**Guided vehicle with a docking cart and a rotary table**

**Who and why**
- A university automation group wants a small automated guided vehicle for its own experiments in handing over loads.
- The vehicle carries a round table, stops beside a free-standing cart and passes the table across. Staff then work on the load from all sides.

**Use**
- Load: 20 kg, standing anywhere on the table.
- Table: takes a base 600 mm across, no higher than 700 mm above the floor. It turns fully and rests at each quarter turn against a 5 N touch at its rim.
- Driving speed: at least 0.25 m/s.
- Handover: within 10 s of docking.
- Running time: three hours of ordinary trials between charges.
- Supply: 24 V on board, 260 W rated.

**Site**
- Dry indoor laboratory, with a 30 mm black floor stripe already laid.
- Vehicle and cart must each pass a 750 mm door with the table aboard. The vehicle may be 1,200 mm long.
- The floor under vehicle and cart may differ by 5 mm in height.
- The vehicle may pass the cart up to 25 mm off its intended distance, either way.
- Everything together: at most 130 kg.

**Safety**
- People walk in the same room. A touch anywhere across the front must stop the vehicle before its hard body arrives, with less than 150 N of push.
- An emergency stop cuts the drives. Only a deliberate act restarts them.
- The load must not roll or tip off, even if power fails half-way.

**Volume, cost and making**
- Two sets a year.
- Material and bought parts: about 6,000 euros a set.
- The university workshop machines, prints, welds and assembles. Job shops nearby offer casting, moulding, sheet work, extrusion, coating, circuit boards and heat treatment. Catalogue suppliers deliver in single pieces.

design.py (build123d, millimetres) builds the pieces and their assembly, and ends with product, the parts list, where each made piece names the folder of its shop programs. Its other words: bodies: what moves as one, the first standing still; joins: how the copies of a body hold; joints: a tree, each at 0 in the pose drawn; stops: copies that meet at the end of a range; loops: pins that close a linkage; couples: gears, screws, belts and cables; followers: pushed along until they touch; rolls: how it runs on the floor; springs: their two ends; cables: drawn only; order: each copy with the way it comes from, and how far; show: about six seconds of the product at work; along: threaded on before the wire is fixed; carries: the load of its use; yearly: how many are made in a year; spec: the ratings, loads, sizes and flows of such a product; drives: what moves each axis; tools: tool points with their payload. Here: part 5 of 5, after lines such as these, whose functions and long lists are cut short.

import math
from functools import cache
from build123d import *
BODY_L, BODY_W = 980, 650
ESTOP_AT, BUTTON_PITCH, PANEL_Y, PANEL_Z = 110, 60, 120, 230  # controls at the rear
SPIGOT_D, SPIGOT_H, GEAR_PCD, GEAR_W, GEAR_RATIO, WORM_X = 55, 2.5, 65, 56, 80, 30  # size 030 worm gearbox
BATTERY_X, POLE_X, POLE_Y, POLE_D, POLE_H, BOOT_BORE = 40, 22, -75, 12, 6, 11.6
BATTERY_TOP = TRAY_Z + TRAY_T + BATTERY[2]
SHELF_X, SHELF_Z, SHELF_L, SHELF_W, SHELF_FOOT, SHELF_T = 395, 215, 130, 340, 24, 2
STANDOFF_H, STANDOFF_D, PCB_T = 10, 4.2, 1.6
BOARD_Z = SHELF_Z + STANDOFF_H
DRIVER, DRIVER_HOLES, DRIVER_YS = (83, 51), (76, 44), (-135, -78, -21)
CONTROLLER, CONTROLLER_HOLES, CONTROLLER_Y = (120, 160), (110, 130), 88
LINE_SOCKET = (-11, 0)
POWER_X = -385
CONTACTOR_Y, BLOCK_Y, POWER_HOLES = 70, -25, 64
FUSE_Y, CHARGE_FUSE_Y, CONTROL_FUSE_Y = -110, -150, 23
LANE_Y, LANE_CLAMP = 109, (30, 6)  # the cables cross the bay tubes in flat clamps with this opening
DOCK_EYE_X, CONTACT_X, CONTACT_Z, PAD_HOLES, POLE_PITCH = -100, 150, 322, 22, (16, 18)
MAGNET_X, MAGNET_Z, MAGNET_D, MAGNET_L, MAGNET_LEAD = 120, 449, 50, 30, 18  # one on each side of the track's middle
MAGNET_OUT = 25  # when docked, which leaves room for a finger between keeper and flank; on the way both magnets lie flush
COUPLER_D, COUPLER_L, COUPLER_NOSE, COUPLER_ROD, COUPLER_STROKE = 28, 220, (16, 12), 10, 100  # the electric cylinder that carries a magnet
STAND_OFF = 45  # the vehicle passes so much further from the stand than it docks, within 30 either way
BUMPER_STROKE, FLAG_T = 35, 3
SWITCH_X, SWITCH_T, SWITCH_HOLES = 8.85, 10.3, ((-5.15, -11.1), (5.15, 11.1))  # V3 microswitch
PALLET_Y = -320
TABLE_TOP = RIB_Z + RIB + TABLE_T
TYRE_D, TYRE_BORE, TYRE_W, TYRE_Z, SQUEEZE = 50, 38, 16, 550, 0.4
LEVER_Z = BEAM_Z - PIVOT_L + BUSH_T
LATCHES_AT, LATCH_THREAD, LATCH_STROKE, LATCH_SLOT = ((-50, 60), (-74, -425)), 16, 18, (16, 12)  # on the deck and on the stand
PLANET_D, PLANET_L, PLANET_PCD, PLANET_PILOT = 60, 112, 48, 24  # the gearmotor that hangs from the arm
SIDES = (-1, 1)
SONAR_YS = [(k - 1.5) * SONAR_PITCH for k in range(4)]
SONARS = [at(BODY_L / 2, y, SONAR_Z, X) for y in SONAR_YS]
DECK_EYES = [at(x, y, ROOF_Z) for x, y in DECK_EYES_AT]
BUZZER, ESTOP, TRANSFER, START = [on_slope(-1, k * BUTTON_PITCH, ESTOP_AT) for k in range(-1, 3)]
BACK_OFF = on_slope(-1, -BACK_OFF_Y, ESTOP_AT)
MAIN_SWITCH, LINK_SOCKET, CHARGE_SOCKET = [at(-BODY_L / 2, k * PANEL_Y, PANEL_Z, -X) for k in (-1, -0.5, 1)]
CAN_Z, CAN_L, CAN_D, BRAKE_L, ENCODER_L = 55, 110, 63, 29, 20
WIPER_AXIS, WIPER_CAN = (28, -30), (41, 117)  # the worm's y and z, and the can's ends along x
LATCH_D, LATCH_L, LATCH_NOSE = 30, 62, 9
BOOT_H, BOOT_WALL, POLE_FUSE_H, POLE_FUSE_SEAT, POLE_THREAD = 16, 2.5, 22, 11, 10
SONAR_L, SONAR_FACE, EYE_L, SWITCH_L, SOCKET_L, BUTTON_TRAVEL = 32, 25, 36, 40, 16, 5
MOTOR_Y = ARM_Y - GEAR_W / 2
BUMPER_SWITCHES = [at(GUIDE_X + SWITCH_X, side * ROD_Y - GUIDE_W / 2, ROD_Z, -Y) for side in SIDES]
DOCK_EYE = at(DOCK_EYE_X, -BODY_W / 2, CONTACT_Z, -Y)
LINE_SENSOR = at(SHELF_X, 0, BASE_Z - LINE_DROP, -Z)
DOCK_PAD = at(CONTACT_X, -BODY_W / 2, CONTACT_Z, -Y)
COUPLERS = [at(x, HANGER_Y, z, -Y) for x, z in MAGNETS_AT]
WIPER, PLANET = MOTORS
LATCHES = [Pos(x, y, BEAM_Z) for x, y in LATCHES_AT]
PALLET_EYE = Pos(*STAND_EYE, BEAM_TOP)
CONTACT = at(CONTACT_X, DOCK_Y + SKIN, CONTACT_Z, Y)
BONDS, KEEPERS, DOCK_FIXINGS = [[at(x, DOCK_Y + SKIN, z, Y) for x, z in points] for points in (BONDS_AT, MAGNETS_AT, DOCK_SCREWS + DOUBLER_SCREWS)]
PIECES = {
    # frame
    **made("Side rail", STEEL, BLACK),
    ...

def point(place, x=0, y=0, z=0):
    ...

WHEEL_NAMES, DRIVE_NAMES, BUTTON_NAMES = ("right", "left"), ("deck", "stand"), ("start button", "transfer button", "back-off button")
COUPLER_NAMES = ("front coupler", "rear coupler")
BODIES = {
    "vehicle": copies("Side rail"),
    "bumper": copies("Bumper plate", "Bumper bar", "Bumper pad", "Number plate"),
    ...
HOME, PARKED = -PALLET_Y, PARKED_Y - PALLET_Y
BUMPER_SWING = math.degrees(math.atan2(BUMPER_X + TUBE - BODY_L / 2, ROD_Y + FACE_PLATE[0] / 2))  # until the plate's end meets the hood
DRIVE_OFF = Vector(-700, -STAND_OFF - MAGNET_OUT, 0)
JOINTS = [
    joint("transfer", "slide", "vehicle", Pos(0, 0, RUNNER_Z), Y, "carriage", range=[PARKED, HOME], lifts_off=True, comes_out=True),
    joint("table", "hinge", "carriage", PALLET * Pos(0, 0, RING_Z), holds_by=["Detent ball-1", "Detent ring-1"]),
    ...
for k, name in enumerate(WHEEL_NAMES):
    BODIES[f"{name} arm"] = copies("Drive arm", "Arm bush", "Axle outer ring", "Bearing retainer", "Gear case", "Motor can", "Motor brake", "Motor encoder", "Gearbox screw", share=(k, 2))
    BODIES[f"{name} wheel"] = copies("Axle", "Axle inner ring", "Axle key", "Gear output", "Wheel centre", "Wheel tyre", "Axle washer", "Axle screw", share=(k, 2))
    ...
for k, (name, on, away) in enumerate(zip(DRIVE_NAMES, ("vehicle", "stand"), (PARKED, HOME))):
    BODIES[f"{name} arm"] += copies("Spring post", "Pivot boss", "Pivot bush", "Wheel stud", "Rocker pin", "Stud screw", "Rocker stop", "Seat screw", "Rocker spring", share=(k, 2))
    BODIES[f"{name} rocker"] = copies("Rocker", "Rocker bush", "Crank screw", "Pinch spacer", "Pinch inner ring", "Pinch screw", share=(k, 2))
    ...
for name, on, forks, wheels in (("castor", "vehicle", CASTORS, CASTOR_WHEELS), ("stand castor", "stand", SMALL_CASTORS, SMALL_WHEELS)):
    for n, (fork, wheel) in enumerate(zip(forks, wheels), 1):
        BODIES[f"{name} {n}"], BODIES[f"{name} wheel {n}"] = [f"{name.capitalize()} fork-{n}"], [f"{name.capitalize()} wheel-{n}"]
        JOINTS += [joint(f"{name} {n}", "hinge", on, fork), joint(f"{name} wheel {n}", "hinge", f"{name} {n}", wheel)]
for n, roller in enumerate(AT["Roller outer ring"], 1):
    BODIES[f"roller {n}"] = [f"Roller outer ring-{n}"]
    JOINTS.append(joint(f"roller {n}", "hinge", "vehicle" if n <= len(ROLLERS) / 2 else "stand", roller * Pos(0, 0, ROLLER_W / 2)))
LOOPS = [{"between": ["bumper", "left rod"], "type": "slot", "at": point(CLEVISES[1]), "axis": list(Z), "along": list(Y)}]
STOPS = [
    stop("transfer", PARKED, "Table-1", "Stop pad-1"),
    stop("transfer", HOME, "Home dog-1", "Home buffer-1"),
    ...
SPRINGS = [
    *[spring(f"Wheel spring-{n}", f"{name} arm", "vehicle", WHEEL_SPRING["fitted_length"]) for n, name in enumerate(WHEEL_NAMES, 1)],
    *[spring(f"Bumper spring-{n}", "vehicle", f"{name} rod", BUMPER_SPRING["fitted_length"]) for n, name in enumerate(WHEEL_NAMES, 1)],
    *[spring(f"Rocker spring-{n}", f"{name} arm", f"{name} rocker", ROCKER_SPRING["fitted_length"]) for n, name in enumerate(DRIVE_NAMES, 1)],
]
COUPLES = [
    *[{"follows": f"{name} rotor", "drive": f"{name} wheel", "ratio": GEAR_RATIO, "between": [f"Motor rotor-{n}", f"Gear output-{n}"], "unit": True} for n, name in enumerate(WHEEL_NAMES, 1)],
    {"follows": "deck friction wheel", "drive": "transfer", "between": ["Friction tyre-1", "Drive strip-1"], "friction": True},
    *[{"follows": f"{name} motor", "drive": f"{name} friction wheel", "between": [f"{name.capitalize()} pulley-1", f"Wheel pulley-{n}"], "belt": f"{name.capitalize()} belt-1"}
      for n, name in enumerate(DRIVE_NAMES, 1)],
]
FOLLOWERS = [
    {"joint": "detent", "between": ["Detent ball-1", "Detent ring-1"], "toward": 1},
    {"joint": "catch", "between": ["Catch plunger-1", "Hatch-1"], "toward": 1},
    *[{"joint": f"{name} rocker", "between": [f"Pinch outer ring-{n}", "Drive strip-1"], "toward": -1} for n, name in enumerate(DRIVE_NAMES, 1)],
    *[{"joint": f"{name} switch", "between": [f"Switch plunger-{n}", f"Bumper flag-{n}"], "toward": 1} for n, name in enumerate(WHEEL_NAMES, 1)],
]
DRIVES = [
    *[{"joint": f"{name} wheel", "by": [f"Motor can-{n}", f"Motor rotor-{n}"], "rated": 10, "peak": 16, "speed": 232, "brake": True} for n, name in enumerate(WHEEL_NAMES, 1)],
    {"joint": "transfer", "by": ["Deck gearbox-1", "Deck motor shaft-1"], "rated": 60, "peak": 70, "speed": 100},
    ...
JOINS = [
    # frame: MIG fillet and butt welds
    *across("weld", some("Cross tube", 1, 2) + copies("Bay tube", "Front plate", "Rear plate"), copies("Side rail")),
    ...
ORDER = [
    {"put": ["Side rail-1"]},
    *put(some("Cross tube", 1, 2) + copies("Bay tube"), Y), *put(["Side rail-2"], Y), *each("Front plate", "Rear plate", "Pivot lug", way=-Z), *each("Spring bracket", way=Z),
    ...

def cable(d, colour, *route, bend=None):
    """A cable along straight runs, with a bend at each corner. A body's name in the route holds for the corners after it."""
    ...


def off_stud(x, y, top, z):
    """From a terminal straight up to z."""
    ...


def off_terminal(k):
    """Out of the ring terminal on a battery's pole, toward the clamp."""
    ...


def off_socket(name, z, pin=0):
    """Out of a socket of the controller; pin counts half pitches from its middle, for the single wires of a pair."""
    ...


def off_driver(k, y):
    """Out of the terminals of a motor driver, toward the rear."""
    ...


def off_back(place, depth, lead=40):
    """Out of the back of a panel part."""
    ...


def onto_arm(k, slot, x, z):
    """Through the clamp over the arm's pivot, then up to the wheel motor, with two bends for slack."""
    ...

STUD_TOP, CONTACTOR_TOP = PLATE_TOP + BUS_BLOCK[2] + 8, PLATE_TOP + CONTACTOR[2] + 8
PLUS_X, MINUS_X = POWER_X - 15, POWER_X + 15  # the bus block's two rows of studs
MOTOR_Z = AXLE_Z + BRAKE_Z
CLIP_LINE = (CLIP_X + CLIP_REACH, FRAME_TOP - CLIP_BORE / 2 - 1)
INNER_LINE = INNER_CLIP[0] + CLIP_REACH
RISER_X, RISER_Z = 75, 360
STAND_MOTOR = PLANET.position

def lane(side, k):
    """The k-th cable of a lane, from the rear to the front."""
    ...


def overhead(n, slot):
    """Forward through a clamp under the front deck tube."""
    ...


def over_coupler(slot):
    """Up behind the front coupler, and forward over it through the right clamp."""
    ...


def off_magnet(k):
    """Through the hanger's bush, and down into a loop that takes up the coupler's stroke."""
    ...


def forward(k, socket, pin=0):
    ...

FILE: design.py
# Rails
#   24 V battery, 25 A: two 12 V 20 Ah batteries in series, 40 A fuse on the plus pole, 25 A fuse, main switch, bus block; 6 mm2, on screwed ring terminals.
#   24 V charge, 7.5 A: from behind the main fuse through the charge fuse to the socket, so that it charges with the main switch off; 1.5 mm2.
#   24 V drive, 25 A: bus block, contactor, the two wheel drivers (20 A each) and the transfer driver (2 x 10 A); 6 mm2, looped on in 4 mm2.
#   24 V control, 4 A: bus block, 5 A control fuse, socket "supply", the controller's own 4 A fuse.
#     Supply and contactor coil are wired in 0.75 mm2, into JST VH sockets (to 1.25 mm2); the controller's other 24 V leads have cores of 0.33 mm2, in JST XH.
#   5 V, 1 A: step-down converter on the controller, for the processor, link, encoders, range sensors and line board.
#     The leads of encoders, range sensors, line board and the drivers' inputs have cores of 0.2 mm2, in JST PH at the controller (to 0.22 mm2, 2 A).
# Loads and inputs
#   Wheel motors, 5.5 A rated and 9 A peak: drivers 1 and 2, limited to that; 2 x 1.5 mm2.
#   Deck motor and, through two poles of the dock pad, the stand's motor, 1.6 A rated and 5 A peak each: a channel each of driver 3; 2 x 1 mm2.
#   Wheel brakes, 0.3 A each, latch, 0.5 A, contactor coil, 0.13 A, and buzzer: low-side transistors of the controller. Zener diodes let coil and brakes drop at once.
#   Dock magnets, 0.42 A each to let go: one transistor, and the sockets of their names. They hold without current, and the couplers lock themselves, so the stand stays docked if the power fails.
#   Couplers, 0.5 A each: the sockets of their names, each with its position command and its position signal. Couplers, magnets and bolts work in turn.
#   Socket "dock", through the pad's other seven poles: fused 24 V and 0 V, the stand's brake and bolt, its pallet sensor, its bolt's switch, and a link that reports "docked".
#   Neither bolt is drawn until that link is closed and both couplers stand at 0.
#   Each bolt's switch returns through the output of one pallet sensor: the deck's through the one at the home end, the stand's through the stand's.
#     That sensor is covered only while the carriage lies over the bolt, so "latched" means out and in its slot, and never comes with the pallet half-way.
#     The magnets let go, and the vehicle leaves, only on one of these two signals.
#   Encoders, four range sensors, line board, three pallet sensors and the docking sensor: inputs of the controller, on the sockets of their names.
#   Start, transfer and back-off buttons and the buzzer: socket "panel". Orders come over RS-485 from a pendant or radio: socket "link".
#   Stop button and both bumper switches: in series on the controller, with a relay that only the start button sets. It feeds coil, brakes and couplers, so any of them cuts the drives until then.
#   Back-off button: fed by the other contact of the bumper switches, so it is live only while the bumper is pushed in and the stop button is out.
#     It feeds coil and brakes, but not the couplers, and two transistors hold both wheel drivers in reverse meanwhile. Even if it sticks, the vehicle can only back off until the bumper is free.
#   With a flat battery, the two droop nuts wind the wheels off the floor, and the vehicle is pushed on its castors.
CABLES = [
    # battery and drive rails
    cable(5, "red", *off_terminal(0), *off_terminal(1)[::-1]),
    cable(5, "red", *off_stud(-BATTERY_X - POLE_X - 9, POLE_Y, BATTERY_TOP + POLE_FUSE_H, 265), (-140, POLE_Y, 265), (-240, FUSE_Y, 165), *off_stud(POWER_X + 17, FUSE_Y, STUD_TOP, 165)[::-1]),
    cable(5, "black", *off_terminal(2), (*off_terminal(2)[1][:2], 270), (-140, -60, 270), (-240, BLOCK_Y - 20, 210), *off_stud(MINUS_X, BLOCK_Y - 20, STUD_TOP, 210)[::-1]),
    cable(5, "red", *off_stud(POWER_X - 17, FUSE_Y, STUD_TOP, PANEL_Z - 6), point(MAIN_SWITCH, y=6, z=-SWITCH_L)),
    cable(5, "red", *off_back(MAIN_SWITCH * Pos(0, -6), SWITCH_L, 50), *off_stud(PLUS_X, BLOCK_Y - 20, STUD_TOP, PANEL_Z + 6)[::-1]),
    cable(5, "red", *off_stud(PLUS_X, BLOCK_Y + 20, STUD_TOP, 195), *off_stud(POWER_X - 14, CONTACTOR_Y - 17, CONTACTOR_TOP, 195)[::-1]),
    cable(5, "red", *off_stud(POWER_X + 14, CONTACTOR_Y - 17, CONTACTOR_TOP, 200), (-300, 0, 200), *lane(-1, 0), *off_driver(0, -5)[::-1]),
    cable(5, "black", *off_stud(MINUS_X, BLOCK_Y, STUD_TOP, 175), (-310, BLOCK_Y - 20, 175), *lane(-1, 1), *off_driver(0, -13)[::-1]),
    *[cable(4, colour, *off_stud(SHELF_X - 33 + x, a + y + 2, BOARD_Z + PCB_T + 14, 265), *off_stud(SHELF_X - 33 + x, b + y - 2, BOARD_Z + PCB_T + 14, 265)[::-1])
      for a, b in zip(DRIVER_YS, DRIVER_YS[1:]) for colour, x, y in (("black", -3, -13), ("red", 3, -5))],
    cable(4, "red", *off_stud(POWER_X - 17, FUSE_Y, STUD_TOP, 155), *off_stud(POWER_X - 17, CHARGE_FUSE_Y, STUD_TOP, 155)[::-1]),
    *[cable(3, colour, *off_back(CHARGE_SOCKET * Pos(0, -z), SOCKET_L, BODY_L / 2 - SOCKET_L + x), *off_stud(x, y, STUD_TOP, PANEL_Z + z)[::-1])
      for colour, x, y, z in (("red", POWER_X + 17, CHARGE_FUSE_Y, 3), ("black", MINUS_X, BLOCK_Y + 20, -3))],
    # motors
    *[cable(6, "black", *off_driver(k, 9), (225, SIDES[k] * MOTOR_Y, BOARD_Z + 9), *onto_arm(k, 0, WORM_X + CAN_D / 2 + 7, MOTOR_Z - 20), bend=22) for k in range(2)],
    cable(5, "black", "deck arm", point(WIPER, WIPER_CAN[1], *WIPER_AXIS), point(WIPER, WIPER_CAN[1] + 43, *WIPER_AXIS), "vehicle", (RISER_X + 15, -196, 482), (RISER_X + 15, *overhead(0, -2)[0][1:]), overhead(0, -2)[1], (225, -122, 390), (235, -70, 300),
          *off_driver(2, 13)[::-1], bend=30),
    cable(5, "black", *off_driver(2, 5), (270, -50, CONTACT_Z - 3), (200, -200, CONTACT_Z - 3), *off_back(DOCK_PAD * Pos(0, -3), 10, 90)[::-1]),
    # control supply and stop loop
    cable(4, "red", *off_stud(PLUS_X, BLOCK_Y, STUD_TOP, 156), *off_stud(POWER_X - 17, CONTROL_FUSE_Y, STUD_TOP, 156)[::-1]),
    *[cable(2.5, colour, *off_stud(x, y, STUD_TOP, z), (-310, 20, z), *forward(k, "supply", SIDES[k]))
      for k, (colour, x, y, z) in enumerate((("red", POWER_X + 17, CONTROL_FUSE_Y, 152), ("black", MINUS_X, BLOCK_Y + 20, 146)))],
    *[cable(2.5, "blue", *off_stud(POWER_X + x, CONTACTOR_Y + 17, CONTACTOR_TOP, z), (-300, LANE_Y, z), *forward(2 + k, "coil", 2 * SIDES[k])) for k, (x, z) in enumerate(((14, 184), (-14, 192)))],
    cable(4, "yellow", *off_back(ESTOP, SWITCH_L), (-300, LANE_Y + 10, 230), *forward(4, "stop")),
    # panel and link
    *[cable(4, "grey", *off_back(a * Pos(-5, 0), SWITCH_L, lead), *off_back(b * Pos(5, 0), SWITCH_L, lead)[::-1])
      for a, b, lead in ((START, TRANSFER, 30), (TRANSFER * Pos(0, 5), BUZZER * Pos(0, 5), 25), (BUZZER, BACK_OFF, 30))],
    cable(5, "grey", *off_back(START * Pos(5, 0), SWITCH_L), (-300, -125, 230), *lane(-1, 2), (262, -109, 190), (262, 160, 282), *off_socket("panel", 282)[::-1]),
    cable(4, "grey", *off_back(LINK_SOCKET, SOCKET_L), (-300, -118, 205), *lane(-1, 3), (254, -114, 190), (254, 175, 298), *off_socket("link", 298)[::-1]),
    *[cable(4, "yellow", point(switch, 15, 2, SWITCH_T / 2), point(switch, 40, 2, SWITCH_T / 2), point(switch, 40, -32, SWITCH_T / 2), (x, switch.position.Y - 5, 48),
            (x, y, 48), (x, y, z), *off_socket(f"{name} bumper", z)[::-1]) for name, switch, x, y, z in zip(WHEEL_NAMES, BUMPER_SWITCHES, (320, 312), (12, 20), (254, 261))],
    # brakes, encoders, latch, coupler and dock
    *[cable(4, "grey", *off_socket(f"{name} brake", 268), (290, SIDES[k] * 150, 268), *onto_arm(k, -SIDES[k], WORM_X + 28, MOTOR_Z + BRAKE_L / 2), bend=22) for k, name in enumerate(WHEEL_NAMES)],
    *[cable(4, "grey", *off_socket(f"{name} encoder", 290), (290, SIDES[k] * 180, 290), *onto_arm(k, SIDES[k], WORM_X + 26, MOTOR_Z + BRAKE_L + ENCODER_L / 2), bend=22) for k, name in enumerate(WHEEL_NAMES)],
    cable(4, "grey", *off_back(LATCHES[0], LATCH_L, 60), (100, 30, 422), *overhead(1, 0), *off_socket("latch", 330)[::-1]),
    cable(4, "grey", *off_magnet(0), *over_coupler(-1), (310, -116, 400), *off_socket("front magnet", 330)[::-1], bend=20),
    cable(4, "grey", *off_magnet(1), (0, -150, 320), *over_coupler(2), (400, -90, 420), *off_socket("rear magnet", 330)[::-1], bend=20),
    cable(4, "grey", *off_back(COUPLERS[0], COUPLER_L, 61), (MAGNET_X, *overhead(1, -2)[0][1:]), overhead(1, -2)[1], (300, 0, 400), *off_socket("front coupler", 310)[::-1]),
    cable(4, "grey", *off_back(COUPLERS[1], COUPLER_L, 50), (-90, 14, 400), (100, 14, 400), *overhead(1, -1), (300, 14, 420), *off_socket("rear coupler", 370)[::-1]),
    cable(5, "grey", *off_back(DOCK_PAD * Pos(0, 3), 10, 70), (230, -220, 345), (400, -20, 352), *off_socket("dock", 352)[::-1]),
    # drivers' inputs and sensors
    *[cable(3, "grey", *off_socket(f"driver {k + 1}", 262 - 5 * k), *off_stud(SHELF_X + 37, y, BOARD_Z + PCB_T + 10, 262 - 5 * k)[::-1]) for k, y in enumerate(DRIVER_YS)],
    *[cable(4, "grey", *off_back(sonar, SONAR_L, 50 - 10 * (k % 2)), (415, (SONAR_YS[k] + CONTROLLER_Y) / 2 + 30 * (k == 2), 305 + 6 * k), *off_socket(f"range {k + 1}", 305 + 6 * k)[::-1]) for k, sonar in enumerate(SONARS)],
    cable(5, "grey", point(LINE_SENSOR, *LINE_SOCKET), point(LINE_SENSOR, *LINE_SOCKET, -40), (303, 4, 70), (303, 4, 296), *off_socket("line", 296)[::-1]),
    cable(4, "grey", *off_back(DECK_EYES[0], EYE_L, 60), (0, -190, 375), *over_coupler(0), (270, -110, 400), (285, 140, 365), *off_socket("light 1", 340)[::-1]),
    cable(4, "grey", *off_back(DECK_EYES[1], EYE_L, 74), (100, 60, 400), overhead(1, 1)[0], (INNER_LINE, *overhead(1, 1)[0][1:]), (INNER_LINE, 100, CLIP_LINE[1]), (INNER_LINE, 190, CLIP_LINE[1]),
          (INNER_LINE, 190, 420), *off_socket("light 2", 350)[::-1], bend=20),
    cable(4, "grey", *off_back(DECK_EYES[2], EYE_L), (CLIP_LINE[0], 265, 434), (CLIP_LINE[0], 265, CLIP_LINE[1]), (CLIP_LINE[0], 85, CLIP_LINE[1]), (CLIP_LINE[0], 85, 420), *off_socket("light 3", 370)[::-1]),
    cable(4, "grey", *off_back(DOCK_EYE, EYE_L, 60), (0, -170, 345), *over_coupler(1), (245, -104, 380), (265, 190, 345), *off_socket("light 4", 335)[::-1]),
    # stand: the motor's lead, the leads of bolt and sensor, the motor's bonding wire, and a strap across the arm's pivot
    cable(5, "black", "stand", point(CONTACT, z=-16), (STAND_MOTOR.X + 18, STAND_MOTOR.Y + 2, CONTACT_Z + 4), "stand arm", (STAND_MOTOR.X + 12, STAND_MOTOR.Y + 2, LEVER_Z - PLANET_L), bend=80),
    cable(3, "yellow", "stand", *off_back(CONTACT * Pos(3.5, 0), 16, 14), (168, -394, 350), (168, -394, 463), (-40, -394, 463), *off_back(LATCHES[1] * Pos(5, 0), LATCH_L, 19.5)[::-1]),
    cable(3, "yellow", "stand", *off_back(LATCHES[1] * Pos(-5, 0), LATCH_L, 18), *off_back(PALLET_EYE, EYE_L, 46.5)[::-1]),
    cable(2.5, "white", "stand", point(BONDS[0], z=-8), (150, -400, 408), (118, -418, 385), "stand arm", (70, -440, 400), (62, -442, 435), (STAND_MOTOR.X - PLANET_D / 2, STAND_MOTOR.Y, LEVER_Z - 82), bend=30),
    cable(2, "black", "stand arm", (-46, -455, LEVER_Z), (-46, -455, 495), "stand", (-120, -450, 490), (-160, -400, 465), *off_back(BONDS[1], 8, 20)[::-1], bend=30),
]

product = {
    "name": "Guided vehicle with rotary table cart",
    "yearly": 2,  # a university laboratory's build
    "pieces": PIECES,
    "bodies": BODIES,
    "joins": JOINS,
    "joints": JOINTS,
    "loops": LOOPS,
    "stops": STOPS,
    "springs": SPRINGS,
    "couples": COUPLES,
    "followers": FOLLOWERS,
    "drives": DRIVES,
    "rolls": {"along": [1, 0, 0], "wheels": [[f"{name} wheel", f"Wheel tyre-{n}"] for n, name in enumerate(WHEEL_NAMES, 1)] + [[f"castor wheel {n}", f"Castor wheel-{n}"] for n in range(1, 5)]},
    "tools": [{"on": "Table-1", "at": [0, PALLET_Y, TABLE_TOP], "payload_kg": 20}],
    "carries": [{"on": ["Table-1"], "newtons": 200}],
    "cables": CABLES,
    "order": ORDER,
    "show": [
        {"move": {"transfer": PARKED, "stand friction wheel": math.degrees(2 * PARKED / TYRE_D)}, "seconds": 1.2},
        {"move": {"stand latch": LATCH_STROKE}, "seconds": 0.2},
        {"move": {"table": 90}, "seconds": 0.8},
        {"move": {"stand latch": 0}, "seconds": 0.2},
        {"move": {"transfer": HOME, "stand friction wheel": math.degrees(2 * HOME / TYRE_D)}, "seconds": 1.8},
        {"move": {"latch": LATCH_STROKE}, "seconds": 0.2},
        {"move": dict.fromkeys(COUPLER_NAMES, STAND_OFF), "seconds": 0.6},
        {"move": {"roll": -DRIVE_OFF.X, "undock": DRIVE_OFF.length, **dict.fromkeys(COUPLER_NAMES, -MAGNET_OUT)}, "seconds": 2},
        *[{"move": {"bumper": push, "bumper swing": swing}, "seconds": 0.2} for push, swing in ((0, BUMPER_SWING), (-BUMPER_STROKE, 0), (0, 0))],
    ],
    "spec": {"grams": 104000, "volts": 24, "watts": 260},
}
